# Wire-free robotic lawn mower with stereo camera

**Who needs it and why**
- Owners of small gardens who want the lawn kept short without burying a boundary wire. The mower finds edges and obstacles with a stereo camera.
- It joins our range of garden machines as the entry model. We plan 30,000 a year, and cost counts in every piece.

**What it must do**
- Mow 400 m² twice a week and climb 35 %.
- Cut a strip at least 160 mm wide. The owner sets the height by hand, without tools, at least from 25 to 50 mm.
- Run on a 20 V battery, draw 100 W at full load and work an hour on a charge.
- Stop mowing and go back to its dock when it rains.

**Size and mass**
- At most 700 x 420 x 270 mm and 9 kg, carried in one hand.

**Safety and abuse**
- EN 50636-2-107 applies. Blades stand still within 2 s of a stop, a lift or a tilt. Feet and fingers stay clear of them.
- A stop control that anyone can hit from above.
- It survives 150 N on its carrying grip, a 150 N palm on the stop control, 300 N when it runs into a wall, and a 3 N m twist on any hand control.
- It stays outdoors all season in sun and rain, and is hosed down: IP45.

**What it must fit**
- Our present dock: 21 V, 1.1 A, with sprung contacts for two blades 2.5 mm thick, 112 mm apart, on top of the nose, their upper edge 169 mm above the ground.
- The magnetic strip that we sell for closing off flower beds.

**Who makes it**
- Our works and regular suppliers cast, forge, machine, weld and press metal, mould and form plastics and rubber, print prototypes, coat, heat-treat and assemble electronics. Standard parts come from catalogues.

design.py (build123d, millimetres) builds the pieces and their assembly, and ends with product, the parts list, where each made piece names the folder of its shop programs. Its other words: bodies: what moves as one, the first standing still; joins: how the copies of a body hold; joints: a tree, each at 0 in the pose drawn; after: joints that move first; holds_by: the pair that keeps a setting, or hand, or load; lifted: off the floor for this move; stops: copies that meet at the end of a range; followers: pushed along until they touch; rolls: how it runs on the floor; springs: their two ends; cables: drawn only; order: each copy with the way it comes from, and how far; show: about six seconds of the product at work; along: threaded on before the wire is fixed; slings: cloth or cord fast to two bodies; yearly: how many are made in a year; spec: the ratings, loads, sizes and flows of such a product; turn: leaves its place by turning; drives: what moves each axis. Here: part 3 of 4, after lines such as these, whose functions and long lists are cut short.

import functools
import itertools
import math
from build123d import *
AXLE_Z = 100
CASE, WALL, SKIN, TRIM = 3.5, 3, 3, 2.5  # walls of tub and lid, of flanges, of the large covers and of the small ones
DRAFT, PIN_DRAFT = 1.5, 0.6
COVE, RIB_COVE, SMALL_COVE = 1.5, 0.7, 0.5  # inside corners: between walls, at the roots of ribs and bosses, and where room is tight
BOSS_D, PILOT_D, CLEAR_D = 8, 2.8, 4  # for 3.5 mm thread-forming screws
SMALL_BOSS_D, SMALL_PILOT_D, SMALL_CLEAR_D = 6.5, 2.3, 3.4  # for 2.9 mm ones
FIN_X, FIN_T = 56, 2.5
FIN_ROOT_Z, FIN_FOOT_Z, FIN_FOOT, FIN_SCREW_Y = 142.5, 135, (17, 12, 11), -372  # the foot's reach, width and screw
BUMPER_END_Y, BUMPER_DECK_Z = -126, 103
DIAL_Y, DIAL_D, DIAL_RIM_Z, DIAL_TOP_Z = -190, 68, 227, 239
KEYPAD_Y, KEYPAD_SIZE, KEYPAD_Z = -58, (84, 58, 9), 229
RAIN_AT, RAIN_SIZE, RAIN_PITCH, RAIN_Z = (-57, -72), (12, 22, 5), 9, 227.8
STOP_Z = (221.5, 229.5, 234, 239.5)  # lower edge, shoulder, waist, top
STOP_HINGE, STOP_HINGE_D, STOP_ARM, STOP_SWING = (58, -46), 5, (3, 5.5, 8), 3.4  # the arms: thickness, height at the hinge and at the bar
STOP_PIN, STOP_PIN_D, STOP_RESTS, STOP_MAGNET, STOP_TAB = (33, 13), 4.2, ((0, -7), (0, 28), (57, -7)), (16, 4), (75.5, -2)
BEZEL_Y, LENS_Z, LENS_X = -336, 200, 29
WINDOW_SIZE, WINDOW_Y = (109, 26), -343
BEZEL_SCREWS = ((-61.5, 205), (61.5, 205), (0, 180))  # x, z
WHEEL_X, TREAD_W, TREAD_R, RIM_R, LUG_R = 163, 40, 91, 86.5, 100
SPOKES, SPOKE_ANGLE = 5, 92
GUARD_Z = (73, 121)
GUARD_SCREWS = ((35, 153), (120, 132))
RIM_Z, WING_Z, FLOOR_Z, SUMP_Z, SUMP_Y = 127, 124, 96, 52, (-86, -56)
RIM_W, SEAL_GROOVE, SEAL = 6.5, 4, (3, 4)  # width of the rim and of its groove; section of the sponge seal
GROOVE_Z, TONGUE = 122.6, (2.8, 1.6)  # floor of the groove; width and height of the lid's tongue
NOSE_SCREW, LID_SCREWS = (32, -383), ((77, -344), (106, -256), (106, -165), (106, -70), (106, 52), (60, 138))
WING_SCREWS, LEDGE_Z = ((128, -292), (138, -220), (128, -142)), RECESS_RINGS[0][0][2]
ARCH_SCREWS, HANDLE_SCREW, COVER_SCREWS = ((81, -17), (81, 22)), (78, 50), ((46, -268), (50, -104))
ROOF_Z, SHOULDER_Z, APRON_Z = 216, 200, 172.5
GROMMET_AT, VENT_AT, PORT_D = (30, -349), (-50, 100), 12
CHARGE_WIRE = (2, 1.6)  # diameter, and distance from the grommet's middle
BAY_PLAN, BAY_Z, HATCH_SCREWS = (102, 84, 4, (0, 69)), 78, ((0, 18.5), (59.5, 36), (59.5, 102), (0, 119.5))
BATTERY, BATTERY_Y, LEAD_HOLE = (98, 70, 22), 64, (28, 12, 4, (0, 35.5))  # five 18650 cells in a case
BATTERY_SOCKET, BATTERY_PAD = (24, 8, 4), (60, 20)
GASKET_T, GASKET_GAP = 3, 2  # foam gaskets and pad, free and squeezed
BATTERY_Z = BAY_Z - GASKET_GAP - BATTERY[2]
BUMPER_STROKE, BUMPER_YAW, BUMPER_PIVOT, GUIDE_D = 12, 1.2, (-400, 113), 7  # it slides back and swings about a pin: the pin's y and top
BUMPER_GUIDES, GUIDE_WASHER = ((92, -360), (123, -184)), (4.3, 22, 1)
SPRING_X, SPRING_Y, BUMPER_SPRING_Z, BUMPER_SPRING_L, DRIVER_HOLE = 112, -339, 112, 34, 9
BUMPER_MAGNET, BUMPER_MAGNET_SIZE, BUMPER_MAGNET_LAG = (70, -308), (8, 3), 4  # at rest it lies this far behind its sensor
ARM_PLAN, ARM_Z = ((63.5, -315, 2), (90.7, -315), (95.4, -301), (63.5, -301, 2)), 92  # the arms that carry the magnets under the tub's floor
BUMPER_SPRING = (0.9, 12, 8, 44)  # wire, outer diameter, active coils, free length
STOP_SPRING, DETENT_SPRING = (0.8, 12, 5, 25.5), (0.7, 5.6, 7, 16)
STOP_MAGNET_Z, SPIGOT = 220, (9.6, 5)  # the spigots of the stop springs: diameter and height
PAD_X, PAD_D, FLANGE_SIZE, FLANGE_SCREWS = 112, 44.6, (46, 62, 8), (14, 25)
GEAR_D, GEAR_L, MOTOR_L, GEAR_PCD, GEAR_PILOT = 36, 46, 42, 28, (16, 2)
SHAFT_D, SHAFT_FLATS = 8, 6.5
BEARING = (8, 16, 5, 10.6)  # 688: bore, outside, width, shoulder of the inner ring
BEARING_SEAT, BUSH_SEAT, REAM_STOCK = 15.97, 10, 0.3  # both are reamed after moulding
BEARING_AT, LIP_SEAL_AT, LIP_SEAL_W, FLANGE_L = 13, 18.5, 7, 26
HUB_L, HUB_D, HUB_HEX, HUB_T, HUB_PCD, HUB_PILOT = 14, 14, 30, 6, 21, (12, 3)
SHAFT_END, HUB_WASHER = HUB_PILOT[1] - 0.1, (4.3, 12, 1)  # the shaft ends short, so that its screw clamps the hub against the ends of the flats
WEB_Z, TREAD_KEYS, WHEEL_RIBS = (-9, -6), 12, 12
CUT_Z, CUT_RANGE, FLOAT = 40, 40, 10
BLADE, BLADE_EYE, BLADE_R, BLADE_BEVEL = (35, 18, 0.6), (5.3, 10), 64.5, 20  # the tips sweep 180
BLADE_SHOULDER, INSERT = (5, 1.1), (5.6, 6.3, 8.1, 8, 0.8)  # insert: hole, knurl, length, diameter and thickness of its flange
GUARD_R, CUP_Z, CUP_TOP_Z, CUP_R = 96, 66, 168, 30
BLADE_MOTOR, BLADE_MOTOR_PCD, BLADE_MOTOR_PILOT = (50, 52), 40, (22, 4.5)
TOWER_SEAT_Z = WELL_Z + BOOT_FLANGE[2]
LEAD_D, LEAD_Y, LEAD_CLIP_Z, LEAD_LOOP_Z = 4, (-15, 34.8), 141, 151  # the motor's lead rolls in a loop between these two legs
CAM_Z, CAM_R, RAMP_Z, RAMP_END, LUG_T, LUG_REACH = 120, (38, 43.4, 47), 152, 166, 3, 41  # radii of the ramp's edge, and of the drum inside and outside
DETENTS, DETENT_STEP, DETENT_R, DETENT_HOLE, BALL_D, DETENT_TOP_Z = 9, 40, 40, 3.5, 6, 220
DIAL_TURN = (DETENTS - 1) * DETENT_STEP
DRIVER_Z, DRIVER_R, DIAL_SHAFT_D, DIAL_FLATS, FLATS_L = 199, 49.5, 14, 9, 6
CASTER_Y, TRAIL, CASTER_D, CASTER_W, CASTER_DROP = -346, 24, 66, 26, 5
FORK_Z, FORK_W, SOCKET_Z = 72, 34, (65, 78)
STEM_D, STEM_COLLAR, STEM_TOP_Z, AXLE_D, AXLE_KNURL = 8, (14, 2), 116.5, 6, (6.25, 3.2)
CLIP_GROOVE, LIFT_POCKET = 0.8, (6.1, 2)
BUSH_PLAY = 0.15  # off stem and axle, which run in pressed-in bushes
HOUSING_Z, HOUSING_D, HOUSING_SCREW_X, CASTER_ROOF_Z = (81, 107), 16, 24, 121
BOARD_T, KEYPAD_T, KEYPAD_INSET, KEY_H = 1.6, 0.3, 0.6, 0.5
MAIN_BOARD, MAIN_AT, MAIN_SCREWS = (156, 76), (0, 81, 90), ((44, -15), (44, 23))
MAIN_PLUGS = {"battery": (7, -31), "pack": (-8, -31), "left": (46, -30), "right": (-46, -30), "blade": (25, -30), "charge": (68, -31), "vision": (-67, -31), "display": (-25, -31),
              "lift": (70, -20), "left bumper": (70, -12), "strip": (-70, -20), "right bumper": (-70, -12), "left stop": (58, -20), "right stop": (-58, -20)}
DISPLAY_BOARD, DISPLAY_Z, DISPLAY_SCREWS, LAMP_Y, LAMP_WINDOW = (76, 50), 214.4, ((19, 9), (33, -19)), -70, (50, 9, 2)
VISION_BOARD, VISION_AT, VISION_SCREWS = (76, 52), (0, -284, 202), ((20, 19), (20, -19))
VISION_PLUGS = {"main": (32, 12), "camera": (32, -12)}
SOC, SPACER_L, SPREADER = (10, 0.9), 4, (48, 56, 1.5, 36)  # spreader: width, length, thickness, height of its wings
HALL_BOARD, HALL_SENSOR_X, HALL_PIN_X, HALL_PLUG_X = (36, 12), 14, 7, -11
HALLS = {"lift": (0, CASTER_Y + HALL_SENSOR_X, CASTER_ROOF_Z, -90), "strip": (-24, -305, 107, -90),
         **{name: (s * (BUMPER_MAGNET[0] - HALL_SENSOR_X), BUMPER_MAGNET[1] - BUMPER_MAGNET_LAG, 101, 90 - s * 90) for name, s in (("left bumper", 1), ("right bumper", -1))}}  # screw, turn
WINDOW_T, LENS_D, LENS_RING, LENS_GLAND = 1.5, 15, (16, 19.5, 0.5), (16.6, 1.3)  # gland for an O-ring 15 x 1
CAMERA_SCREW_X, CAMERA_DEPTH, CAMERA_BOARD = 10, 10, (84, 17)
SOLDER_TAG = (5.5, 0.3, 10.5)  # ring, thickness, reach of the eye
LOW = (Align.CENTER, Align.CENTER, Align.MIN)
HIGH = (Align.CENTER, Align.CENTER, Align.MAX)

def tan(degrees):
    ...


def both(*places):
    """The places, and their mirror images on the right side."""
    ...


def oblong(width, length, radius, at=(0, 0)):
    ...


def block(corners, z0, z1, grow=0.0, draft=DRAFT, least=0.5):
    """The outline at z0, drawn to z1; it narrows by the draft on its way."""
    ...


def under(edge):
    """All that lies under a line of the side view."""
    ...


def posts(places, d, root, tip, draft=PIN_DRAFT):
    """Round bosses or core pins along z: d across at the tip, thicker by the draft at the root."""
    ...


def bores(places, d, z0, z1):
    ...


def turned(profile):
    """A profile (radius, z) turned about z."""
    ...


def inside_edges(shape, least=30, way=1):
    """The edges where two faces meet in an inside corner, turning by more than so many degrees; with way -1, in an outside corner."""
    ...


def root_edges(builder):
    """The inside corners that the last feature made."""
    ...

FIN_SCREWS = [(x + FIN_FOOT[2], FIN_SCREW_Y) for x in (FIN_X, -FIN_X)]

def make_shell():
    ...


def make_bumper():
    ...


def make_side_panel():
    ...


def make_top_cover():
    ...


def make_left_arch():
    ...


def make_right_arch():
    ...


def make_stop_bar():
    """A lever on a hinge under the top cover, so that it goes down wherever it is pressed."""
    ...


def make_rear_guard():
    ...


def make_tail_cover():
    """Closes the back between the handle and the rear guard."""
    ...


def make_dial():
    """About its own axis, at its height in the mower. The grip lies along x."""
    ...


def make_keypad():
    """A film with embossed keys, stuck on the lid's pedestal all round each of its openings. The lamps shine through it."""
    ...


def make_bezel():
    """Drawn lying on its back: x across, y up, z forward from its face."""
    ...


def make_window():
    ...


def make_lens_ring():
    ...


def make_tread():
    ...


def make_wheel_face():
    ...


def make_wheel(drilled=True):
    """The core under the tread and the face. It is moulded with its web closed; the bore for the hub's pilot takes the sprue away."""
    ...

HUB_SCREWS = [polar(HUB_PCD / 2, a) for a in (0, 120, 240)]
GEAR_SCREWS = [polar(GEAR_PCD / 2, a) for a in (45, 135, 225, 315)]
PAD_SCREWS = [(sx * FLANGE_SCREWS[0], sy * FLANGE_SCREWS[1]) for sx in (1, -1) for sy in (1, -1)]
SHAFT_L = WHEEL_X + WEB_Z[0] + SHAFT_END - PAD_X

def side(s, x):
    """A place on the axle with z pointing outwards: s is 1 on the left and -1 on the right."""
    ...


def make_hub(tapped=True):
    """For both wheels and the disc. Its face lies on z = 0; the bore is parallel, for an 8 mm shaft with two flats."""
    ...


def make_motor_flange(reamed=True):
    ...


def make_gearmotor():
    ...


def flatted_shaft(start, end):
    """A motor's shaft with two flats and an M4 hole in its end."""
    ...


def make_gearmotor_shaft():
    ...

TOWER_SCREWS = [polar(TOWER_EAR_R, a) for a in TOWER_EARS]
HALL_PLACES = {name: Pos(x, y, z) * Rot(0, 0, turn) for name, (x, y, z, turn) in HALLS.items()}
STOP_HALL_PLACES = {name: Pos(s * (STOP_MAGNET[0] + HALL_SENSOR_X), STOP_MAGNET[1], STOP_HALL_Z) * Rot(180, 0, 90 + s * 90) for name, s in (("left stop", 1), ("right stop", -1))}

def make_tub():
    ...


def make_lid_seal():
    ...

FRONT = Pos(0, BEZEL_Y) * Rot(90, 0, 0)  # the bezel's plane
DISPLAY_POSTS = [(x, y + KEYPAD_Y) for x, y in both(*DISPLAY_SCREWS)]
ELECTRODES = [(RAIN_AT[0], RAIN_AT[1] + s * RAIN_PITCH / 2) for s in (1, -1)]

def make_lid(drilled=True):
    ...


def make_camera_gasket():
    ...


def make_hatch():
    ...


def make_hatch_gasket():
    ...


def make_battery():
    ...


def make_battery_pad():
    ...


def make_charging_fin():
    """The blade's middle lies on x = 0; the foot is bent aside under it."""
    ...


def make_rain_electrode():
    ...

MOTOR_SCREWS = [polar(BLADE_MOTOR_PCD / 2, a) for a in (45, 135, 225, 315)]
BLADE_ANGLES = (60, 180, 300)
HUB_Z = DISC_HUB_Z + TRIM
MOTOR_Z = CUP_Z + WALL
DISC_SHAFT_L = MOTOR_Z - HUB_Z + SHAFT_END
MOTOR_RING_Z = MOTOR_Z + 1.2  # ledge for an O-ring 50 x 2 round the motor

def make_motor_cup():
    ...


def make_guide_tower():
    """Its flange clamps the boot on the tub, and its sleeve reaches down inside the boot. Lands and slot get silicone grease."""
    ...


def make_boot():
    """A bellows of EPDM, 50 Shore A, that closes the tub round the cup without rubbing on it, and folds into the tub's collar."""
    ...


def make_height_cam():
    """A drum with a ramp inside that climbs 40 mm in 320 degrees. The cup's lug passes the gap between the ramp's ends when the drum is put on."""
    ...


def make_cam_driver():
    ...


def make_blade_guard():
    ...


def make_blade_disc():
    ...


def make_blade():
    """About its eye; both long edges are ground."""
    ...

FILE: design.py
def make_blade_motor():
    """Its face lies on z = 0 and its shaft points to +z."""
    (d, length), (pilot, high) = BLADE_MOTOR, BLADE_MOTOR_PILOT
    with BuildPart() as motor:
        Cylinder(d / 2, length, align=HIGH)
        chamfer(motor.edges().filter_by(GeomType.CIRCLE), 1)
        Cylinder(pilot / 2, high, align=LOW)
        add(bores([(0, 0)], SHAFT_D + 0.06, 6 - length, high) + bores(MOTOR_SCREWS, 4, -9, 0), mode=Mode.SUBTRACT)
    return motor.part


def make_blade_motor_shaft():
    return flatted_shaft(6 - BLADE_MOTOR[1], DISC_SHAFT_L)


# ---------------------------------------------------------------- caster, about its swivel axis

FORK_PLAN = (FORK_W, 50, 6, (0, 13))
FORK_EDGE = ((-44, 56), (-8, 50), (15, 26), (31, 26), (33.5, FORK_Z - WALL), (60, FORK_Z - WALL))  # y, z
FORK_HALF = FORK_W / 2 + (FORK_Z - CASTER_D / 2) * tan(1)  # at the axle
CLIP_Z = HOUSING_Z[1] + 1 + CASTER_DROP


def fork_body(inset=0.0):
    return block(oblong(*FORK_PLAN), FORK_Z - inset, 20 - inset, -inset, -1)


def make_caster_fork():
    low, high = SOCKET_Z
    with BuildPart() as fork:
        add(fork_body())
        add([fork_body(WALL), under(FORK_EDGE)], mode=Mode.SUBTRACT)
        fillet(inside_edges(fork.part), COVE)
        add(posts([(0, 0)], STEM_COLLAR[0], FORK_Z - 1, high) + posts([(0, 0)], STEM_COLLAR[0], FORK_Z - 1, low))
        fillet(root_edges(fork), RIB_COVE)
        add(turned([(0, low), (STEM_D / 2 - 0.04, low), (STEM_D / 2 - 0.04, high - 0.5), (STEM_D / 2 + 0.4, high), (0, high)]), mode=Mode.SUBTRACT)
        with Locations((0, TRAIL, CASTER_D / 2)):
            Cylinder(AXLE_KNURL[0] / 2 - 0.03, 2 * FORK_W, rotation=(0, 90, 0), mode=Mode.SUBTRACT)
    return fork.part


def make_caster_wheel():
    r, w, hub = CASTER_D / 2, CASTER_W / 2, AXLE_D / 2 + 1.01
    half = [(hub + 0.4, w), (hub + 2.6, w), (hub + 2.9, 1.5), (r - 3.6, 1.5), (r - 3.9 + 0.6, w - 7), (r - 3.1, w - 0.5), (r - 1.8, w - 0.5)]
    with BuildPart() as wheel:
        with BuildSketch(Plane.XZ):
            with BuildLine():
                Polyline(*[(x, -z) for x, z in reversed(half)], (hub, 0.4 - w), (hub - w * tan(PIN_DRAFT), 0), (hub, w - 0.4), *half)
                ThreePointArc(half[-1], (r, 0), (half[-1][0], -half[-1][1]))
            make_face()
        revolve(axis=Axis.Z)
    return wheel.part


def stem_profile():
    """Radius and z from the knurled foot to the top: collar, journal, groove for a DIN 6799 clip of 6."""
    (low, high), (collar, t), r = SOCKET_Z, STEM_COLLAR, (STEM_D - BUSH_PLAY) / 2
    return [(STEM_D / 2 - 0.6, low + 1), (STEM_D / 2, low + 1.6), (STEM_D / 2, high), (collar / 2, high), (collar / 2, high + t), (r, high + t),
            (r, CLIP_Z), (3, CLIP_Z), (3, CLIP_Z + CLIP_GROOVE), (r, CLIP_Z + CLIP_GROOVE), (r, STEM_TOP_Z - 0.4), (r - 0.4, STEM_TOP_Z)]


def make_caster_stem():
    with BuildPart() as stem:
        add(turned([(0, SOCKET_Z[0] + 1), *stem_profile(), (0, STEM_TOP_Z)]))
        add(bores([(0, 0)], LIFT_POCKET[0], STEM_TOP_Z - LIFT_POCKET[1], STEM_TOP_Z), mode=Mode.SUBTRACT)  # for the lift sensor's magnet
    return stem.part


AXLE_GRIP, AXLE_HEAD, AXLE_TAIL = 2 * FORK_HALF + 0.4, (10, 2), 3


def axle_profile(grooved=True):
    """The head bears on z = 0, the knurl under it bites into the fork, and the groove takes a DIN 6799 clip of 5."""
    r, (head, high), (knurl, long), end = (AXLE_D - BUSH_PLAY) / 2, AXLE_HEAD, AXLE_KNURL, -AXLE_GRIP - AXLE_TAIL
    groove = [(r, -AXLE_GRIP - CLIP_GROOVE), (2.5, -AXLE_GRIP - CLIP_GROOVE), (2.5, -AXLE_GRIP), (r, -AXLE_GRIP)] if grooved else []
    return [(0, end), (r - 0.5, end), (r, end + 0.5), *groove, (r, -long - 0.3), (knurl / 2, -long), (knurl / 2, 0), (head / 2, 0), (head / 2, high - 0.5), (head / 2 - 0.5, high), (0, high)]


def make_caster_axle():
    with BuildPart() as axle:
        add(turned(axle_profile()))
    return axle.part


def make_caster_housing(reamed=True):
    (low, high), r = HOUSING_Z, BUSH_SEAT / 2
    bore = [(r, low + 0.4), (r, high - 0.4)] if reamed else [(r - REAM_STOCK / 2, low + 0.55), (r - REAM_STOCK, FLOOR_Z - WALL / 2), (r - REAM_STOCK / 2, high - 0.55)]
    with BuildPart() as housing:
        add(block(oblong(2 * HOUSING_SCREW_X + 12, 22, 10), FLOOR_Z - WALL, FLOOR_Z, draft=0))
        add(posts([(0, 0)], HOUSING_D - 0.1, FLOOR_Z, high) + posts([(0, 0)], HOUSING_D, FLOOR_Z - WALL, low))
        add(turned([(0, low), (r + 0.4, low), *bore, (r + 0.4, high), (0, high)]), mode=Mode.SUBTRACT)
        add(bores(both((HOUSING_SCREW_X, 0)), CLEAR_D, FLOOR_Z - WALL, FLOOR_Z), mode=Mode.SUBTRACT)
    return housing.part


# ---------------------------------------------------------------- boards and camera

def bare_board(size, holes):
    with BuildPart() as board:
        with BuildSketch():
            RectangleRounded(*size, 2)
            for at, d in holes:
                with Locations(at):
                    Circle(d / 2, mode=Mode.SUBTRACT)
        extrude(amount=BOARD_T)
    return board.part


def make_main_board():
    return bare_board(MAIN_BOARD, [(p, 3.2) for p in both(*MAIN_SCREWS)])


def make_display_board():
    return bare_board(DISPLAY_BOARD, [(p, 3.2) for p in both(*DISPLAY_SCREWS)])


def make_vision_board():
    return bare_board(VISION_BOARD, [(p, 3.2) for p in both(*VISION_SCREWS)])


def make_hall_board():
    return bare_board(HALL_BOARD, [((0, 0), 3.2), ((HALL_PIN_X, 0), 2.2)])


def make_bumper_board():
    return bare_board(HALL_BOARD, [((0, 0), 3.2), ((HALL_PIN_X, 0), 2.2)])


def make_strip_board():
    return bare_board(HALL_BOARD, [((0, 0), 3.2), ((HALL_PIN_X, 0), 2.2)])


def make_heat_spreader():
    width, length, t, high = SPREADER
    with BuildPart() as spreader:
        with BuildSketch(Plane.YZ):
            with Locations((0, 0)):
                Rectangle(length, high + 10, align=(Align.CENTER, Align.MIN))
                with Locations((0, t)):
                    Rectangle(length - 2 * t, high + 10, align=(Align.CENTER, Align.MIN), mode=Mode.SUBTRACT)
        extrude(amount=width / 2, both=True)
        corners = spreader.edges().filter_by(Axis.X).group_by(Axis.Z)
        fillet(corners[0], 2 * t)
        fillet(spreader.edges().filter_by(Axis.X).filter_by(lambda e: abs(e.center().Z - t) < 1e-6), t)
        split(bisect_by=Plane.XY.offset(high), keep=Keep.BOTTOM)
        add(bores(both(*VISION_SCREWS), SMALL_CLEAR_D, 0, t), mode=Mode.SUBTRACT)
    return spreader.part


def make_camera():
    """Stereo module with two M12 lenses, in the bezel's frame."""
    face = BEZEL_Y - WINDOW_Y
    with BuildPart() as camera:
        with Locations((0, 0, -CAMERA_DEPTH)):
            Box(*CAMERA_BOARD, BOARD_T, align=HIGH)
            with Locations(*both((LENS_X, 0))):
                Box(16, 16, 7, align=LOW)
        with Locations((0, 0, -CAMERA_DEPTH - BOARD_T)), Locations((-22, 0)):
            Box(12, 6, 4, align=HIGH)  # its socket
        for x in (LENS_X, -LENS_X):
            add(turned([(0, -3), (6, -3), (6, 1), (LENS_D / 2, 1), (LENS_D / 2, face - 0.5), (LENS_D / 2 - 0.5, face), (6, face), (5, face - 1), (3.5, face - 1.2), (2, face - 0.7), (0, face - 0.5)]).moved(Pos(x, 0)))
        add(bores(both((CAMERA_SCREW_X, 0)), 3.2, -CAMERA_DEPTH - BOARD_T, -CAMERA_DEPTH), mode=Mode.SUBTRACT)
    return camera.part


# ---------------------------------------------------------------- standard parts

def make_screw(d, length, head, high, point):
    """A pan head screw with a cross recess; it bears on z = 0."""
    with BuildPart() as screw:
        add(turned([(0, -length), (d * 0.1 if point else d * 0.39, -length), (d / 2, -length + (0.8 * d if point else 0.12 * d)), (d / 2, 0), (head / 2, 0), (head / 2, high * 0.55), (head * 0.33, high), (0, high)]))
        with Locations((0, 0, high)):
            Box(head * 0.5, d * 0.2, high * 0.6, align=HIGH, mode=Mode.SUBTRACT)
            Box(d * 0.2, head * 0.5, high * 0.6, align=HIGH, mode=Mode.SUBTRACT)
    return screw.part


def make_blade_screw():
    d, high = BLADE_SHOULDER
    with BuildPart() as screw:
        add(turned([(0, -high - 6), (1.6, -high - 6), (2, -high - 5.5), (2, -high), (d / 2, -high), (d / 2, 0), (5, 0), (5, 1), (3.4, 2.4), (0, 2.4)]))
        with Locations((0, 0, 2.4)):
            Box(4.4, 0.9, 1.6, align=HIGH, mode=Mode.SUBTRACT)
            Box(0.9, 4.4, 1.6, align=HIGH, mode=Mode.SUBTRACT)
    return screw.part


def make_tube(bore, outer, length):
    """Washers, spacers, magnets, bearing rings and coil springs, standing on z = 0."""
    with BuildPart() as tube:
        Cylinder(outer / 2, length, align=LOW)
        if bore:
            Cylinder(bore / 2, length, align=LOW, mode=Mode.SUBTRACT)
    return tube.part


def make_insert():
    """Set with heat from above, so that its flange bears on the disc and the blade cannot pull it out. Its foot lies on z = 0."""
    hole, _, length, flange, t = INSERT
    with BuildPart() as insert:
        # the knurl, which melts into the disc, is drawn at its root
        add(turned([(2, 0), (hole / 2 - 0.2, 0), (hole / 2 + 0.02, 0.8), (hole / 2 + 0.02, length), (flange / 2, length), (flange / 2, length + t), (2, length + t)]))
    return insert.part


def make_spring(sizes, length):
    wire, outer, _, _ = sizes
    return make_tube(outer - 2 * wire, outer, length)


STOP_SPRING_L = STOP_Z[-1] - TRIM - ROOF_Z
BALL_Z = DRIVER_Z + WALL + math.sqrt(BALL_D ** 2 - DETENT_HOLE ** 2) / 2
DETENT_SEAT_Z = BALL_Z + math.sqrt(BALL_D ** 2 - (DETENT_SPRING[1] - 2 * DETENT_SPRING[0]) ** 2) / 2


def make_bumper_spring():
    return make_spring(BUMPER_SPRING, BUMPER_SPRING_L)


def make_stop_spring():
    return make_spring(STOP_SPRING, STOP_SPRING_L)

def make_detent_spring():
    return make_spring(DETENT_SPRING, DETENT_TOP_Z - DETENT_SEAT_Z)


def make_ball():
    with BuildPart() as ball:
        Sphere(BALL_D / 2)
    return ball.part


def make_o_ring(bore, cord):
    with BuildPart() as ring:
        Torus((bore + cord) / 2, cord / 2)
    return ring.part


def make_e_clip(groove, outer):
    with BuildPart() as clip:
        with BuildSketch():
            Circle(outer / 2)
            Circle(groove / 2, mode=Mode.SUBTRACT)
            Rectangle(outer, groove * 0.8, align=(Align.MIN, Align.CENTER), mode=Mode.SUBTRACT)
        extrude(amount=0.7)
    return clip.part


def make_bush(bore, length, flange):
    """A flanged plain bush with a wall of 1, 0.04 over its seat; its flange seats on z = 0."""
    r, outer = bore / 2, bore / 2 + 1.02
    with BuildPart() as bush:
        add(turned([(r, 1 - length), (r + 0.55, 1 - length), (outer, 1.8 - length), (outer, 0), (flange / 2, 0), (flange / 2, 1), (r + 0.3, 1), (r, 0.7)]))
    return bush.part


def make_lip_seal():
    r, big, w = SHAFT_D / 2, BEARING[1] / 2, LIP_SEAL_W
    with BuildPart() as seal:
        add(turned([(big - 0.3, 0), (big + 0.1, 0.7), (big + 0.1, w - 0.7), (big - 0.3, w), (big - 1, w), (big - 1.1, 2), (r + 1.6, 2), (r + 1.9, w - 1), (r + 1.2, w - 0.4), (r, w - 2), (r + 0.8, 2), (r + 0.9, 0)]))
    return seal.part


def make_grommet():
    with BuildPart() as grommet:
        add(turned([(0, 2), (7.4, 2), (8, 1.4), (8, 0), (PORT_D / 2 + 0.2, 0), (PORT_D / 2 + 0.2, -WALL), (7, -WALL), (5, -WALL - 3), (0, -WALL - 3)]))
        add(bores(both((CHARGE_WIRE[1], 0)), CHARGE_WIRE[0], -WALL - 3, 2), mode=Mode.SUBTRACT)
    return grommet.part


def make_vent():
    with BuildPart() as vent:
        add(turned([(0, 5), (7, 5), (8, 4), (8, 0), (PORT_D / 2, 0), (PORT_D / 2, -WALL), (PORT_D / 2 + 0.3, -WALL), (PORT_D / 2 - 0.5, -7), (5, -7), (5, 3), (0, 3)]))
        Box(PORT_D + 2, 1.5, 7, align=HIGH, mode=Mode.SUBTRACT)
        Box(1.5, PORT_D + 2, 7, align=HIGH, mode=Mode.SUBTRACT)
    return vent.part


def make_square(size, t):
    """The vision processor, and the gap pad on it."""
    with BuildPart() as square:
        Box(size, size, t, align=LOW)
    return square.part


def make_solder_tag():
    ring, t, tail = SOLDER_TAG
    with BuildPart() as tag:
        with BuildSketch():
            Circle(ring / 2)
            SlotCenterPoint((tail / 2, 0), (tail, 0), 3)
            Circle(1.6, mode=Mode.SUBTRACT)
            with Locations((tail, 0)):
                Circle(0.7, mode=Mode.SUBTRACT)
        extrude(amount=t)
    return tag.part


# ---------------------------------------------------------------- places

FLIP = Rot(180, 0, 0)
CUTTER, CASTER = Pos(0, DIAL_Y), Pos(0, CASTER_Y)
PADS = [side(s, PAD_X) for s in (1, -1)]
WHEELS = [Pos(s * WHEEL_X, 0, AXLE_Z) * Rot(SPOKE_ANGLE + 90, 0, 0) * Rot(0, s * 90, 0) for s in (1, -1)]
HUBS = [*(w * Pos(0, 0, WEB_Z[0]) for w in WHEELS), CUTTER * Pos(0, 0, HUB_Z) * FLIP]
BLADES = [CUTTER * Rot(0, 0, a) * Pos(BLADE_R, 0, CUT_Z) for a in BLADE_ANGLES]
BLADE_DRIVE = CUTTER * Pos(0, 0, MOTOR_Z) * FLIP
ROLLER = CASTER * Pos(0, TRAIL, CASTER_D / 2) * Rot(0, 90, 0)
MAIN, DISPLAY, VISION = Pos(*MAIN_AT), Pos(0, KEYPAD_Y, DISPLAY_Z), Pos(*VISION_AT) * Rot(0, 180, 0)
SENSORS = {**HALL_PLACES, **STOP_HALL_PLACES}
TAGS = [Pos(x, y, FIN_FOOT_Z - SOLDER_TAG[1]) * Rot(0, 0, turn) for (x, y), turn in zip(FIN_SCREWS, (110, 30))]
GUIDE_TIP_Z = BUMPER_DECK_Z - SKIN - 0.4


def down(places, z, frame=Pos()):
    """Screws whose heads bear at z, driven downward."""
    return [frame * Pos(x, y, z) for x, y in places]


def up(places, z, frame=Pos()):
    return [place * FLIP for place in down(places, z, frame)]


SCREWS = {
    "Case screw": {
        "lid": up(both(NOSE_SCREW, *LID_SCREWS), WING_Z - WALL),
        "wing": up(both(*WING_SCREWS), LEDGE_Z - SKIN - WALL),
        "guard": up(both(*GUARD_SCREWS), GUARD_Z[1] - SKIN),
        "left": down(PAD_SCREWS, WALL, PADS[0]),
        "right": down(PAD_SCREWS, WALL, PADS[1])},
    "Panel screw": {"panel": up(both(*ARCH_SCREWS, HANDLE_SCREW), SHOULDER_Z - CASE)},
    "Cover screw": {"cover": up(both(*COVER_SCREWS), ROOF_Z - CASE)},
    "Mount screw": {
        "tower": down(TOWER_SCREWS, TOWER_SEAT_Z + TRIM, CUTTER),
        "caster": up(both((HOUSING_SCREW_X, 0)), FLOOR_Z - WALL, CASTER),
        "bumper": up(both(*BUMPER_GUIDES), GUIDE_TIP_Z - GUIDE_WASHER[2]),
        "hatch": up(both(*HATCH_SCREWS), SUMP_Z - GASKET_GAP - WALL)},
    "Small screw": {
        "bezel": down(BEZEL_SCREWS, 0, FRONT),
        "camera": up(both((CAMERA_SCREW_X, LENS_Z)), -CAMERA_DEPTH - BOARD_T, FRONT),
        "fin": up(FIN_SCREWS, FIN_FOOT_Z - SOLDER_TAG[1]),
        "main": down(both(*MAIN_SCREWS), BOARD_T, MAIN),
        "display": up(DISPLAY_POSTS, DISPLAY_Z),
        "tub sensors": [place * Pos(0, 0, BOARD_T) for place in HALL_PLACES.values()],
        "stop sensors": [place * Pos(0, 0, BOARD_T) for place in STOP_HALL_PLACES.values()]},
    "Spreader screw": {"vision": down(both(*VISION_SCREWS), BOARD_T + SPACER_L + SPREADER[2], VISION)},
    "Gearbox screw": {"left": down(GEAR_SCREWS, WALL, PADS[0]), "right": down(GEAR_SCREWS, WALL, PADS[1])},
    "Hub screw": {
        **{f"{name} shaft": down([(0, 0)], HUB_PILOT[1] + HUB_WASHER[2], hub) for name, hub in zip(("left", "right", "disc"), HUBS)},
        "left": down(HUB_SCREWS, WEB_Z[1], WHEELS[0]), "right": down(HUB_SCREWS, WEB_Z[1], WHEELS[1]), "disc": down(HUB_SCREWS, TRIM, HUBS[2])},
    "Motor screw": {"cup": up(MOTOR_SCREWS, CUP_Z - TRIM, CUTTER)},
}


def screw_places(piece):
    return [place for group in SCREWS[piece].values() for place in group]


def copies(piece, last, first=1):
    return [f"{piece}-{k}" for k in range(first, last + 1)]


def screws(piece, *groups):
    """The names of a piece's copies in these groups."""
    uses = [use for use, places in SCREWS[piece].items() for _ in places]
    return [f"{piece}-{k + 1}" for k, use in enumerate(uses) if use in groups]


if __name__ == "__main__":
    tread, wheel, wheel_face, hub, motor_flange = make_tread(), make_wheel(), make_wheel_face(), make_hub(), make_motor_flange()
    gearmotor, gearmotor_shaft, lip_seal, flange_ring = make_gearmotor(), make_gearmotor_shaft(), make_lip_seal(), make_o_ring(39, 1.5)
    inner_ring, outer_ring = make_tube(BEARING[0], BEARING[3], BEARING[2]), make_tube(BEARING[3] + 0.1, BEARING[1], BEARING[2])
    blade, blade_screw, insert = make_blade(), make_blade_screw(), make_insert()
    fin, solder_tag, electrode, lens_ring, hall_board = make_charging_fin(), make_solder_tag(), make_rain_electrode(), make_lens_ring(), make_hall_board()
    stem_bush, wheel_bush = make_bush(STEM_D, 10, 15), make_bush(AXLE_D, 6, 12)
    bumper_spring, stop_spring = make_bumper_spring(), make_stop_spring()
    magnet, washer, spacer = make_tube(0, 6, 3), make_tube(*GUIDE_WASHER), make_tube(3.2, 6, SPACER_L)
    bumper_magnet, lens_o_ring = make_tube(0, *BUMPER_MAGNET_SIZE), make_o_ring(LENS_D, 1)
    bumper_board, hub_washer = make_bumper_board(), make_tube(*HUB_WASHER)
    panel_screw, cover_screw = make_screw(3.5, 16, 7.4, 2.9, True), make_screw(2.9, 9.5, 6.2, 2.4, True)
    case_screw, mount_screw = make_screw(3.5, 16, 6.6, 2.9, True), make_screw(3.5, 13, 6.6, 2.9, True)
    small_screw, spreader_screw = make_screw(2.9, 9.5, 5.5, 2.4, True), make_screw(2.9, 13, 5.5, 2.4, True)
    gearbox_screw, hub_screw, motor_screw = make_screw(3, 8, 5.6, 2.4, False), make_screw(4, 10, 8, 3.1, False), make_screw(4, 12, 8, 3.1, False)

    # Seals, gaskets, the boot's flanges and the tread are drawn at their free size, and so reach into what squeezes them
    assembly = Compound(children=[
        Pos() * make_tub(),  # Tub-1
        Pos() * make_lid(),  # Lid-1
        Pos(0, 0, (GROOVE_Z + RIM_Z - TONGUE[1] - SEAL[1]) / 2) * make_lid_seal(),  # Lid seal-1
        Pos() * make_shell(),  # Shell-1
        Pos() * make_side_panel(),  # Side panel-1
        Pos() * make_top_cover(),  # Top cover-1
        Pos() * make_left_arch(),  # Left arch-1
        Pos() * make_right_arch(),  # Right arch-1
        Pos() * make_rear_guard(),  # Rear guard-1
        Pos() * make_tail_cover(),  # Tail cover-1
        Pos(0, KEYPAD_Y, KEYPAD_Z - KEYPAD_T) * make_keypad(),  # Keypad-1
        Pos(*GROMMET_AT, RIM_Z + WALL) * make_grommet(),  # Grommet-1
        Pos(*VENT_AT, RIM_Z + WALL) * make_vent(),  # Vent-1
        *[Pos(x, 0) * fin for x in (FIN_X, -FIN_X)],  # Charging fin
        *[place * solder_tag for place in TAGS],  # Solder tag
        *[place * electrode for place in down(ELECTRODES, RAIN_Z)],  # Rain electrode

        Pos() * make_bumper(),  # Bumper-1
        *[Pos(x, SPRING_Y, BUMPER_SPRING_Z) * Rot(-90, 0, 0) * bumper_spring for x in (SPRING_X, -SPRING_X)],  # Bumper spring
        *[place * washer for place in up(both(*BUMPER_GUIDES), GUIDE_TIP_Z)],  # Bumper washer
        Pos() * make_stop_bar(),  # Stop bar-1
        *[place * stop_spring for place in down(both(STOP_PIN), ROOF_Z)],  # Stop spring
        *[place * magnet for place in down(both(STOP_MAGNET), STOP_MAGNET_Z)],  # Magnet
        *[place * bumper_magnet for place in down(both(BUMPER_MAGNET), ARM_Z)],  # Bumper magnet

        FRONT * make_bezel(),  # Bezel-1
        FRONT * Pos(0, 0, -TRIM - (GASKET_GAP + GASKET_T) / 2) * make_camera_gasket(),  # Camera gasket-1
        FRONT * Pos(0, LENS_Z) * make_camera(),  # Stereo camera-1
        *[place * lens_o_ring for place in down(both((LENS_X, LENS_Z)), BEZEL_Y - WINDOW_Y - WINDOW_T - LENS_GLAND[1] + 0.5, FRONT)],  # Lens O-ring
        FRONT * Pos(0, LENS_Z, BEZEL_Y - WINDOW_Y - WINDOW_T) * make_window(),  # Window-1
        *[place * lens_ring for place in down(both((LENS_X, LENS_Z)), BEZEL_Y - WINDOW_Y, FRONT)],  # Lens ring

        *[place * motor_flange for place in PADS],  # Motor flange
        *[place * gearmotor for place in PADS],  # Gearmotor
        *[place * Pos(0, 0, PAD_X - WHEEL_X) * gearmotor_shaft for place in WHEELS],  # Gearmotor shaft
        *[place * Pos(0, 0, 0.58) * flange_ring for place in PADS],  # Flange O-ring
        *[place * Pos(0, 0, BEARING_AT) * outer_ring for place in PADS],  # Bearing outer ring
        *[place * Pos(0, 0, BEARING_AT) * inner_ring for place in PADS],  # Bearing inner ring
        *[place * Pos(0, 0, LIP_SEAL_AT) * lip_seal for place in PADS],  # Lip seal
        *[place * hub for place in HUBS],  # Hub
        *[place * Pos(0, 0, HUB_PILOT[1]) * hub_washer for place in HUBS],  # Hub washer
        *[place * wheel for place in WHEELS],  # Wheel
        *[place * tread for place in WHEELS],  # Tread
        *[place * wheel_face for place in WHEELS],  # Wheel face

        CUTTER * make_boot(),  # Boot-1
        CUTTER * make_guide_tower(),  # Guide tower-1
        CUTTER * make_height_cam(),  # Height cam-1
        CUTTER * make_cam_driver(),  # Cam driver-1
        CUTTER * make_dial(),  # Dial-1
        CUTTER * Pos(0, 0, DRIVER_Z + WALL + FLATS_L + 1.6) * make_o_ring(DIAL_SHAFT_D, 2),  # Dial O-ring-1
        CUTTER * Pos(0, 0, DRIVER_Z) * FLIP * make_screw(6.3, 19, 12, 4.6, True),  # Dial screw-1
        CUTTER * Pos(DETENT_R, 0, BALL_Z) * make_ball(),  # Detent ball-1
        CUTTER * Pos(DETENT_R, 0, DETENT_SEAT_Z) * make_detent_spring(),  # Detent spring-1
        CUTTER * make_motor_cup(),  # Motor cup-1
        CUTTER * make_blade_guard(),  # Blade guard-1
        CUTTER * Pos(0, 0, MOTOR_RING_Z + 1) * make_o_ring(BLADE_MOTOR[0], 2),  # Motor O-ring-1
        BLADE_DRIVE * make_blade_motor(),  # Blade motor-1
        BLADE_DRIVE * make_blade_motor_shaft(),  # Blade motor shaft-1
        CUTTER * make_blade_disc(),  # Blade disc-1
        *[place * Pos(0, 0, BLADE_SHOULDER[1]) * insert for place in BLADES],  # Blade insert
        *[place * blade for place in BLADES],  # Blade
        *[place * FLIP * blade_screw for place in BLADES],  # Blade screw

        CASTER * make_caster_housing(),  # Caster housing-1
        *[CASTER * place * stem_bush for place in (Pos(0, 0, HOUSING_Z[0]) * FLIP, Pos(0, 0, HOUSING_Z[1]))],  # Stem bush
        CASTER * make_caster_stem(),  # Caster stem-1
        CASTER * Pos(0, 0, CLIP_Z + 0.05) * make_e_clip(6, 12),  # Stem clip-1
        CASTER * Pos(0, 0, STEM_TOP_Z - LIFT_POCKET[1]) * make_tube(0, 6, 2),  # Lift magnet-1
        CASTER * make_caster_fork(),  # Caster fork-1
        ROLLER * make_caster_wheel(),  # Caster wheel-1
        *[ROLLER * turn * Pos(0, 0, CASTER_W / 2) * wheel_bush for turn in (Rot(0, 0, 0), FLIP)],  # Wheel bush
        ROLLER * Pos(0, 0, AXLE_GRIP / 2) * make_caster_axle(),  # Caster axle-1
        ROLLER * Pos(0, 0, -AXLE_GRIP / 2 - 0.75) * make_e_clip(5, 11),  # Axle clip-1

        Pos(0, BATTERY_Y, BATTERY_Z) * make_battery(),  # Battery-1
        Pos(0, BATTERY_Y, BAY_Z - GASKET_T) * make_battery_pad(),  # Battery pad-1
        Pos(0, 0, SUMP_Z - (GASKET_GAP + GASKET_T) / 2) * make_hatch_gasket(),  # Hatch gasket-1
        Pos() * make_hatch(),  # Hatch-1
        MAIN * make_main_board(),  # Main board-1
        DISPLAY * make_display_board(),  # Display board-1
        VISION * make_vision_board(),  # Vision board-1
        VISION * Pos(0, 0, BOARD_T) * make_square(*SOC),  # Vision processor-1
        VISION * Pos(0, 0, BOARD_T + SOC[1]) * make_square(SOC[0], SPACER_L - SOC[1]),  # Gap pad-1
        *[place * spacer for place in down(both(*VISION_SCREWS), BOARD_T, VISION)],  # Spacer
        VISION * Pos(0, 0, BOARD_T + SPACER_L) * make_heat_spreader(),  # Heat spreader-1
        *[SENSORS[name] * hall_board for name in ("lift", "left stop", "right stop")],  # Hall board
        *[SENSORS[name] * bumper_board for name in ("left bumper", "right bumper")],  # Bumper board
        SENSORS["strip"] * make_strip_board(),  # Strip board-1

        *[place * case_screw for place in screw_places("Case screw")],  # Case screw
        *[place * panel_screw for place in screw_places("Panel screw")],  # Panel screw
        *[place * cover_screw for place in screw_places("Cover screw")],  # Cover screw
        *[place * mount_screw for place in screw_places("Mount screw")],  # Mount screw
        *[place * small_screw for place in screw_places("Small screw")],  # Small screw
        *[place * spreader_screw for place in screw_places("Spreader screw")],  # Spreader screw
        *[place * gearbox_screw for place in screw_places("Gearbox screw")],  # Gearbox screw
        *[place * hub_screw for place in screw_places("Hub screw")],  # Hub screw
        *[place * motor_screw for place in screw_places("Motor screw")],  # Motor screw
    ])


# ---------------------------------------------------------------- the product

DARK, BLACK = "#3a3a3c plastic", "black plastic"
X, Y, Z, NX, NY, NZ = [1, 0, 0], [0, 1, 0], [0, 0, 1], [-1, 0, 0], [0, -1, 0], [0, 0, -1]
GEARMOTOR = "brushless planetary gear motor 36 mm, 18 V 20 W, 169:1, 30 rpm, 2.5 N m, with Hall sensors"
BLADE_MOTOR_NAME = "brushless motor 50 mm, 18 V 50 W, 3000 rpm, with Hall sensors, sealed"


def made(folder, material, finish, **more):
    return {"folder": folder, "material": material, "finish": finish, **more}


def bought(name, material, finish, grams, **more):
    return {"bought": name, "material": material, "finish": finish, "grams": grams, **more}


def tapped(places, d, pitch, z0, z1):
    return [{"male": False, "d": d, "pitch": pitch, "from": [x, y, z0], "to": [x, y, z1]} for x, y in places]


def shank(d, pitch, length):
    """A screw's thread; with a negative pitch it forms its own."""
    return [{"male": True, "d": d, "pitch": pitch, "from": [0, 0, 0], "to": [0, 0, -length]}]


def put(names, way=None, travel=0):
    return {"put": [names] if isinstance(names, str) else names, **({"from": way, "travel": travel} if way else {})}


def spot(place, x=0, y=0, z=0):
    return list((place * Pos(x, y, z)).position)


def cable(d, colour, *points):
    """Points are (place, direction) on the chassis, or (body, place, direction)."""
    return {"d": d, "finish": f"{colour} rubber", "through": [[p[0] if len(p) == 3 else "chassis", list(p[-2]), list(p[-1])] for p in points]}


def loop(x, y, z, r, shift=0):
    """A service loop: one upright turn from its lowest point, which wanders aside by shift."""
    return [((x + shift * k / 4, y + r * math.sin(k * math.pi / 2), z + r - r * math.cos(k * math.pi / 2)), way) for k, way in enumerate((Y, Z, NY, NZ, Y))]


def main_plug(name):
    return spot(MAIN, *MAIN_PLUGS[name], BOARD_T), NZ


def sensor_plug(name):
    return spot(SENSORS[name], HALL_PLUG_X, 0, BOARD_T), Z if name in HALLS else NZ


def wheel_drive(k, name, out, back):
    """The steps that build a gearmotor into its flange and set it in the tub. A tube backs the bearing's inner ring through
    the empty seat of the lip seal while the shaft goes in; the seal follows, over a sleeve that covers the flats."""
    return [{"group": f"{name} drive", "steps": [
        put(f"Motor flange-{k}"), put([f"Bearing outer ring-{k}", f"Bearing inner ring-{k}"], out, 20),
        put([f"Gearmotor-{k}", f"Gearmotor shaft-{k}"], back, 50), put(screws("Gearbox screw", name), out, 30), put(f"Lip seal-{k}", out, 35), put(f"Flange O-ring-{k}", back, 100)]},
        put(f"@{name} drive", out, 110), put(screws("Case screw", name), out, 30)]


def wheel_steps(k, name, out):
    return [put(f"Hub-{k}", out, 50), put(f"Hub washer-{k}", out, 40), put(screws("Hub screw", f"{name} shaft"), out, 40),
            {"group": f"{name} wheel", "steps": [put(f"Wheel-{k}"), put(f"Tread-{k}", out, 45)]}, put(f"@{name} wheel", out, 60),
            put(screws("Hub screw", name), out, 40), put(f"Wheel face-{k}", out, 45)]


MOTOR_END_X = PAD_X - GEAR_L - MOTOR_L
LEAD_R = (LEAD_Y[1] - LEAD_Y[0]) / 2

product = {
    "name": "Wire-free robotic lawn mower with stereo camera",
    "yearly": 30000,
    "pieces": {
        "Tub": made("tub", "ABS", BLACK),
        "Lid": made("lid", "ABS", DARK),
        "Shell": made("shell", "ASA", DARK),
        "Side panel": made("side_panel", "ASA", "white plastic"),
        "Top cover": made("top_cover", "ASA", DARK),
        "Left arch": made("left_arch", "ASA", DARK),
        "Right arch": made("right_arch", "ASA", DARK),
        "Rear guard": made("rear_guard", "PP", DARK),
        "Tail cover": made("tail_cover", "ASA", DARK),
        "Keypad": made("keypad", "PC", "#58585b plastic"),
        "Charging fin": made("charging_fin", "brass C260", "nickel"),
        "Rain electrode": made("rain_electrode", "stainless steel 304", "stainless steel"),
        "Bumper": made("bumper", "PC-ABS", DARK),
        "Bumper spring": made("bumper_spring", "stainless steel 304", "stainless steel"),
        "Stop bar": made("stop_bar", "ASA", "#e8262d plastic"),
        "Stop spring": made("stop_spring", "stainless steel 304", "stainless steel"),
        "Bezel": made("bezel", "PC", DARK),
        "Camera gasket": made("camera_gasket", "foam", "black rubber"),
        "Window": made("window", "PC", "#08080a plastic"),
        "Lens ring": made("lens_ring", "stainless steel 304", "stainless steel"),
        "Motor flange": made("motor_flange", "PA6-GF30", BLACK),
        "Hub": made("hub", "free-cutting steel 11SMnPb30", "zinc steel", threads=tapped(HUB_SCREWS, 4, 0.7, 0, -HUB_T)),
        "Wheel": made("wheel", "PP-GF30", DARK),
        "Tread": made("tread", "rubber EPDM", "#303032 rubber"),
        "Wheel face": made("wheel_face", "ASA", DARK),
        "Boot": made("boot", "rubber EPDM", "black rubber"),
        "Guide tower": made("guide_tower", "acetal (POM)", "grey plastic"),
        "Height cam": made("height_cam", "acetal (POM)", "white plastic"),
        "Cam driver": made("cam_driver", "acetal (POM)", "white plastic"),
        "Dial": made("dial", "ASA", "white plastic"),
        "Detent spring": made("detent_spring", "stainless steel 304", "stainless steel"),
        "Motor cup": made("motor_cup", "PP-GF30", BLACK),
        "Blade guard": made("blade_guard", "PP-GF30", BLACK),
        "Blade disc": made("blade_disc", "PA6-GF30", BLACK),
        "Blade": made("blade", "stainless steel 420", "stainless steel"),
        "Caster housing": made("caster_housing", "PA6-GF30", BLACK),
        "Caster stem": made("caster_stem", "stainless steel 304", "stainless steel"),
        "Caster fork": made("caster_fork", "PA6-GF30", BLACK),
        "Caster wheel": made("caster_wheel", "PP", DARK),
        "Caster axle": made("caster_axle", "stainless steel 304", "stainless steel"),
        "Hatch gasket": made("hatch_gasket", "foam", "black rubber"),
        "Battery pad": made("battery_pad", "foam", "black rubber"),
        "Hatch": made("hatch", "ABS", BLACK),
        "Main board": made("main_board", "FR4", "green"),
        "Display board": made("display_board", "FR4", "green"),
        "Vision board": made("vision_board", "FR4", "green"),
        "Hall board": made("hall_board", "FR4", "green"),
        "Bumper board": made("bumper_board", "FR4", "green"),
        "Strip board": made("strip_board", "FR4", "green"),
        "Heat spreader": made("heat_spreader", "aluminium 5052-H32", "aluminium"),

        "Gearmotor": bought(GEARMOTOR, "steel", "steel", 410, threads=tapped(GEAR_SCREWS, 3, 0.5, 0, -7)),
        "Gearmotor shaft": bought(GEARMOTOR, "stainless steel", "steel", 20, threads=tapped([(0, 0)], 4, 0.7, SHAFT_L, SHAFT_L - 10)),
        "Blade motor": bought(BLADE_MOTOR_NAME, "steel and aluminium", "aluminium", 430, threads=tapped(MOTOR_SCREWS, 4, 0.7, 0, -9)),
        "Blade motor shaft": bought(BLADE_MOTOR_NAME, "stainless steel", "steel", 24, threads=tapped([(0, 0)], 4, 0.7, DISC_SHAFT_L, DISC_SHAFT_L - 10)),
        "Battery": bought("lithium-ion battery pack 5S 18650, 18 V (20 V max) 2.5 Ah, with protection board, fuse, thermistor and keyed socket", "cells in ABS", "blue plastic", 320),
        "Stereo camera": bought("stereo camera module, 58 mm baseline, two M12 lenses, 3.3 V 0.8 W", "glass and FR4", "#14141c plastic", 24),
        "Vision processor": bought("vision processor with memory, QFN 10 x 10, 1.5 W", "silicon in epoxy", BLACK, 0.3),
        "Gap pad": bought("thermal gap pad 10 x 10, 3 W/mK", "silicone", "grey rubber", 0.9),
        "Vent": bought("snap-in membrane vent for a 12 mm hole, IP67", "PA6 and PTFE", BLACK, 1.2),
        "Lid seal": bought("closed-cell silicone sponge cord 3 x 4, cut to length and joined", "silicone foam", "grey rubber", 8),
        "Grommet": bought("two-hole rubber grommet for a 12 mm hole in a 3 mm panel and two 2 mm wires", "rubber", "black rubber", 1.3),
        "Solder tag": bought("solder tag M3, straight", "brass, tinned", "tinned", 0.1),
        "Lip seal": bought("rotary shaft seal 8 x 16 x 7, type A, nbr", "rubber", "black rubber", 2.4),
        "Stem bush": bought("flanged plain bush 8 x 10 x 10, flange 15, plastic", "filled pa6 with solid lubricant", "dark grey plastic", 0.55),
        "Wheel bush": bought("flanged plain bush 6 x 8 x 6, flange 12, plastic", "filled pa6 with solid lubricant", "dark grey plastic", 0.28),
        "Bumper washer": bought("mudguard washer M4, 22 x 1, zinc steel", "mild steel", "zinc steel", 2.9),
        "Hub washer": bought("wide washer M4, 12 x 1, zinc steel", "mild steel", "zinc steel", 0.8),
        "Spacer": bought("aluminium round spacer M3 x 4, plain, outside 6", "aluminium", "plain aluminium", 0.22),
        "Blade screw": bought("mower blade shoulder screw M4 x 6, shoulder 5 x 1.1, hardened, with locking patch", "bolt steel", "zinc steel", 1.7,
                              threads=[{"male": True, "d": 4, "pitch": 0.7, "from": [0, 0, -BLADE_SHOULDER[1]], "to": [0, 0, -BLADE_SHOULDER[1] - 6]}]),
        "Blade insert": bought(f"flanged heat-set insert M4, knurl {INSERT[1]} for a {INSERT[0]} hole, {INSERT[2]} long", "brass", "brass", 1.2, threads=tapped([(0, 0)], 4, 0.7, 0, INSERT[2] + INSERT[4])),
        # screws that pass a wall of the sealed room; the O-ring under the head is not drawn
        "Panel screw": bought("self-sealing pan head thread-forming screw 3.5 x 16 with O-ring", "stainless steel", "stainless steel", 1.6, threads=shank(3.5, -1.3, 16)),
        "Cover screw": bought("self-sealing pan head thread-forming screw 2.9 x 9.5 with O-ring", "stainless steel", "stainless steel", 0.8, threads=shank(2.9, -1.1, 9.5)),
        "Gearbox screw": bought("self-sealing pan head screw M3 x 8 with O-ring and locking patch", "stainless steel", "stainless steel", 0.8, threads=shank(3, 0.5, 8)),
        "Bearing outer ring": {"bought": "BEARING 688"},
        "Bearing inner ring": {"bought": "BEARING 688"},
        "Flange O-ring": {"bought": "ORING 39x1.5"},
        "Dial O-ring": {"bought": "ORING 14x2"},
        "Motor O-ring": {"bought": "ORING 50x2"},
        "Lens O-ring": {"bought": "ORING 15x1"},
        "Detent ball": {"bought": "BALL 6"},
        "Magnet": {"bought": "MAGNET 6x3"},
        "Bumper magnet": {"bought": "MAGNET 8x3"},
        "Lift magnet": {"bought": "MAGNET 6x2"},
        "Stem clip": {"bought": "DIN6799 6"},
        "Axle clip": {"bought": "DIN6799 5"},
        "Case screw": {"bought": "TAPPING 3.5x16"},
        "Mount screw": {"bought": "TAPPING 3.5x13"},
        "Small screw": {"bought": "TAPPING 2.9x9.5", "finish": "blackened steel"},
        "Spreader screw": {"bought": "TAPPING 2.9x13"},
        "Dial screw": {"bought": "TAPPING 6.3x19"},
        # these two are bought with a dry locking patch, which their catalogue names leave out
        "Hub screw": {"bought": "ISO7045 M4x10"},
        "Motor screw": {"bought": "ISO7045 M4x12"},
    },
    "bodies": {
        "chassis": ["Tub-1"],
        **{f"{name} wheel": [f"{piece}-{k}" for piece in ("Gearmotor shaft", "Bearing inner ring", "Hub", "Hub washer", "Wheel", "Tread", "Wheel face")] + screws("Hub screw", name, f"{name} shaft")
           for k, name in ((1, "left"), (2, "right"))},
        "dial": ["Dial-1", "Cam driver-1", "Dial screw-1", "Height cam-1"],
        "detent": ["Detent ball-1"],
        "deck": ["Motor cup-1", "Motor O-ring-1", "Blade motor-1", "Blade guard-1", *screws("Motor screw", "cup")],
        "disc": ["Blade motor shaft-1", "Hub-3", "Hub washer-3", "Blade disc-1", *screws("Hub screw", "disc", "disc shaft"), *copies("Blade insert", 3), *copies("Blade screw", 3)],
        **{f"blade {k}": [f"Blade-{k}"] for k in (1, 2, 3)},
        "caster": ["Caster stem-1", "Caster fork-1", "Stem clip-1", "Lift magnet-1", "Caster axle-1", "Axle clip-1"],
        "caster wheel": ["Caster wheel-1", *copies("Wheel bush", 2)],
        "bumper": ["Bumper-1", *copies("Bumper magnet", 2)],
        "stop bar": ["Stop bar-1", *copies("Magnet", 2)],
    },
    "joins": [
        ["Keypad-1", "Lid-1", "glue"], ["Window-1", "Bezel-1", "glue"], ["Vent-1", "Lid-1", "snap"], ["Battery pad-1", "Tub-1", "glue"],
        ["Vision processor-1", "Vision board-1", "solder"], ["Gap pad-1", "Vision processor-1", "glue"],
        ["Caster stem-1", "Caster fork-1", "press"], ["Caster axle-1", "Caster fork-1", "press"], ["Lift magnet-1", "Caster stem-1", "glue"],
        ["Stem clip-1", "Caster stem-1", "snap"], ["Axle clip-1", "Caster axle-1", "snap"],
        *([f"Blade insert-{k}", "Blade disc-1", "press"] for k in (1, 2, 3)),
        *(join for k in (1, 2) for join in (
            [f"Lens ring-{k}", "Window-1", "glue"], [f"Rain electrode-{k}", "Lid-1", "glue"],
            [f"Bumper magnet-{k}", "Bumper-1", "glue"], [f"Magnet-{k}", "Stop bar-1", "glue"],
            [f"Bearing outer ring-{k}", f"Motor flange-{k}", "press"], [f"Bearing inner ring-{k}", f"Gearmotor shaft-{k}", "press"], [f"Lip seal-{k}", f"Motor flange-{k}", "press"],  # the inner ring is a push fit with retaining compound
            [f"Tread-{k}", f"Wheel-{k}", "press"], [f"Wheel face-{k}", f"Wheel-{k}", "snap"],
            [f"Stem bush-{k}", "Caster housing-1", "press"], [f"Wheel bush-{k}", "Caster wheel-1", "press"])),
    ],
    "joints": [
        {"name": "left wheel", "type": "hinge", "on": "chassis", "moves": "left wheel", "at": [WHEEL_X, 0, AXLE_Z], "axis": X},
        {"name": "right wheel", "type": "hinge", "on": "chassis", "moves": "right wheel", "at": [-WHEEL_X, 0, AXLE_Z], "axis": X},
        {"name": "dial", "type": "hinge", "on": "chassis", "moves": "dial", "at": [0, DIAL_Y, ROOF_Z], "axis": Z, "range": [-DIAL_TURN / 2, DIAL_TURN / 2], "holds_by": ["Detent ball-1", "Cam driver-1"]},
        {"name": "detent", "type": "slide", "on": "chassis", "moves": "detent", "at": [DETENT_R, DIAL_Y, BALL_Z], "axis": Z, "range": [0, 0.6]},
        # 20 to 60 mm of cut, and the deck's float above it
        {"name": "cut height", "type": "slide", "on": "chassis", "moves": "deck", "at": [0, DIAL_Y, RAMP_Z], "axis": Z, "range": [-CUT_RANGE / 2, CUT_RANGE / 2 + FLOAT]},
        {"name": "disc", "type": "hinge", "on": "deck", "moves": "disc", "at": [0, DIAL_Y, HUB_Z], "axis": Z},
        *({"name": f"blade {k + 1}", "type": "hinge", "on": "disc", "moves": f"blade {k + 1}", "at": spot(place), "axis": Z} for k, place in enumerate(BLADES)),
        {"name": "caster", "type": "turn-slide", "on": "chassis", "moves": "caster", "at": [0, CASTER_Y, FLOOR_Z], "axis": Z, "range": {"slide": [-CASTER_DROP, 0]}, "lifted": True},
        {"name": "caster wheel", "type": "hinge", "on": "caster", "moves": "caster wheel", "at": spot(ROLLER), "axis": X},
        # it gives backwards, and a push on a corner or a flank swings it off one of its two rests
        {"name": "bumper", "type": "turn-slide", "on": "chassis", "moves": "bumper", "at": [0, BUMPER_PIVOT[0], BUMPER_DECK_Z], "axis": Y, "about": Z,
         "range": {"slide": [0, BUMPER_STROKE], "turn": [-BUMPER_YAW, BUMPER_YAW]}, "after": {"bumper.slide": 2.5}},
        {"name": "stop bar", "type": "hinge", "on": "chassis", "moves": "stop bar", "at": [0, STOP_HINGE[1], STOP_Z[0]], "axis": X, "range": [-STOP_SWING, 0]},
    ],
    "stops": [
        *({"joint": "dial", "at": s * DIAL_TURN / 2, "between": ["Cam driver-1", "Lid-1"]} for s in (1, -1)),
        {"joint": "cut height", "at": -CUT_RANGE / 2, "between": ["Motor cup-1", "Guide tower-1"]},
        {"joint": "cut height", "at": CUT_RANGE / 2 + FLOAT, "between": ["Blade guard-1", "Tub-1"]},
        {"joint": "caster.slide", "at": 0, "between": ["Caster stem-1", "Stem bush-1"]},
        {"joint": "caster.slide", "at": -CASTER_DROP, "between": ["Stem clip-1", "Stem bush-2"]},
        *({"joint": "bumper.slide", "at": end, "between": ["Bumper-1", "Tub-1"]} for end in (0, BUMPER_STROKE)),
        {"joint": "stop bar", "at": 0, "between": ["Stop bar-1", "Side panel-1"]},
        {"joint": "stop bar", "at": -STOP_SWING, "between": ["Stop bar-1", "Lid-1"]},
    ],
    "followers": [
        {"joint": "cut height", "between": ["Motor cup-1", "Height cam-1"], "toward": -1},
        {"joint": "detent", "between": ["Detent ball-1", "Cam driver-1"], "toward": -1},
    ],
    "springs": [
        *({"copy": f"Bumper spring-{k + 1}", "from": ["bumper", [x, SPRING_Y, BUMPER_SPRING_Z]], "to": ["chassis", [x, SPRING_Y + BUMPER_SPRING_L, BUMPER_SPRING_Z]]} for k, x in enumerate((SPRING_X, -SPRING_X))),
        *({"copy": f"Stop spring-{k + 1}", "from": ["chassis", [x, y, ROOF_Z]], "to": ["stop bar", [x, y, ROOF_Z + STOP_SPRING_L]]} for k, (x, y) in enumerate(both(STOP_PIN))),
        {"copy": "Detent spring-1", "from": ["detent", [DETENT_R, DIAL_Y, DETENT_SEAT_Z]], "to": ["chassis", [DETENT_R, DIAL_Y, DETENT_TOP_Z]]},
    ],
    "slings": [["Boot-1", "chassis", "deck"]],

    "drives": [
        *({"joint": f"{name} wheel", "by": [f"Gearmotor-{k}", f"Gearmotor shaft-{k}"], "rated": 2.5, "peak": 4.5, "speed": 180} for k, name in ((1, "left"), (2, "right"))),
        {"joint": "disc", "by": ["Blade motor-1", "Blade motor shaft-1"], "rated": 0.15, "peak": 0.28, "speed": 18000},
    ],
    "rolls": {"along": NY, "wheels": [["left wheel", "Tread-1"], ["right wheel", "Tread-2"], ["caster wheel", "Caster wheel-1"]]},
    # Rails: VBAT, 15 to 21 V from the pack through a 10 A fuse and the main switch, a MOSFET, feeds the three motor drivers (wheels 2.2 A peak each, disc 5 A peak);
    # +5V, 2 A from the main board's step-down converter, feeds the vision board and the camera; +3V3, 0.5 A, the controller, radio, display and sensors;
    # +12V, 0.1 A, the drivers' gates, through a switch that the safety latch works.
    # The power key closes the main switch and the controller holds it; on the dock the fins wake the controller through a diode. Off, the mower draws nothing, and it starts only with its PIN.
    # The dock's 21 V, 1.1 A comes from the fins through the charge lead, a fuse, a shunt, a blocking diode and a switch, which is open below 0 C, above 45 C and once the pack is full.
    # Each motor has its own three-phase driver on the main board, and one lead of 3 phases and 5 Hall wires (odometry, braking by the driver).
    # Lift, bumper and stop sensors each have a 3-core lead to an input, the strip sensor a 4-core I2C lead. A touch on the stop bar, a lift, a tilt past 30 degrees
    # or a broken lead clears the latch, and only the start key sets it again. The motors are braked at once (the disc in 0.4 s), and 0.6 s later the drivers lose their gate supply.
    # Keys, lamps and the rain electrodes are on the display board, which has one lead; the vision board has one for supply and serial link.
    # The five leads of the upper half have loops that let it stand 150 mm up while they are plugged, and the battery's let the pack hang outside its bay.
    # The leads' plugs, and their push-on sockets on the rain electrodes, are not drawn
    "cables": [
        *(cable(2.4, colour, ((x, LEAD_HOLE[3][1], BATTERY_Z + BATTERY[2] - BATTERY_SOCKET[2]), Z), ((x, LEAD_HOLE[3][1], 86), Z), ((x, 22, 102), NY), ((x, -25, 92), NY), ((x, -38, 103), Z),
                ((x, -25, 114), Y), ((x, 36, 114), Y), (spot(MAIN, x, y, BOARD_T), NZ))
          for name, aside, colour in (("battery", -2, "red"), ("battery", 2, "black"), ("pack", 0, "grey")) for x, y in [(MAIN_PLUGS[name][0] + aside, MAIN_PLUGS[name][1])]),
        *(cable(4, "black", ((s * MOTOR_END_X, -6, AXLE_Z + 6), [-s, 0, 0]), ((s * 12, 8, 114), [0, 1, 0.4]), ((s * 30, 34, 122), [s, 1, 0]), main_plug(name)) for s, name in ((1, "left"), (-1, "right"))),
        cable(LEAD_D, "black", *(("deck", (0, DIAL_Y + LEAD_Y[0], z), Z) for z in (MOTOR_Z + BLADE_MOTOR[1], MOTOR_Z + BLADE_MOTOR[1] + 12)), ("deck", (0, DIAL_Y + LEAD_Y[0] + LEAD_R, LEAD_LOOP_Z + LEAD_R), Y),
              *(((0, DIAL_Y + LEAD_Y[1], z), NZ) for z in (LEAD_CLIP_Z, CAM_Z + 7.5)), ((0, DIAL_Y + LEAD_Y[1] + 12.5, CAM_Z - 5), Y),
              ((0, -110, 115), Y), ((0, -40, 122), Y), ((6, 12, 126), [0.3, 1, 0]), main_plug("blade")),
        *(cable(CHARGE_WIRE[0], colour, (spot(tag, SOLDER_TAG[2]), way), ((GROMMET_AT[0] + s * 14, GROMMET_AT[1] - 3, 141), [-s, 0.2, 0]),
                *(((GROMMET_AT[0] + s * CHARGE_WIRE[1], GROMMET_AT[1], RIM_Z + z), NZ) for z in (WALL + 2, -3)), ((42, -334, 116 + s), [0.6, 1, 0]),
                ((66 + s, -270, 123), Y), *loop(66 + s * 1.2, -55, 124, 24, 6), ((70 + s, 20, 124), Y), (spot(MAIN, MAIN_PLUGS["charge"][0] + s, MAIN_PLUGS["charge"][1], BOARD_T), NZ))
          for tag, s, way, colour in zip(TAGS, (1, -1), ([-0.5, 0.9, 0], [0.9, 0.5, 0]), ("red", "black"))),
        cable(3.5, "grey", (spot(VISION, *VISION_PLUGS["main"], BOARD_T), NZ), ((-46, -266, 150), [-0.3, 0.3, -1]), ((-64, -225, 121), Y), *loop(-65, -55, 124, 24, -6), ((-68, 20, 123), Y), main_plug("vision")),
        cable(2, "white", (spot(FRONT, -22, LENS_Z, -CAMERA_DEPTH - BOARD_T - 4), Y), ((-30, -311, 190), [-0.5, 0.4, -1]), ((-32, -303, 182), Y), (spot(VISION, *VISION_PLUGS["camera"], BOARD_T), Z)),
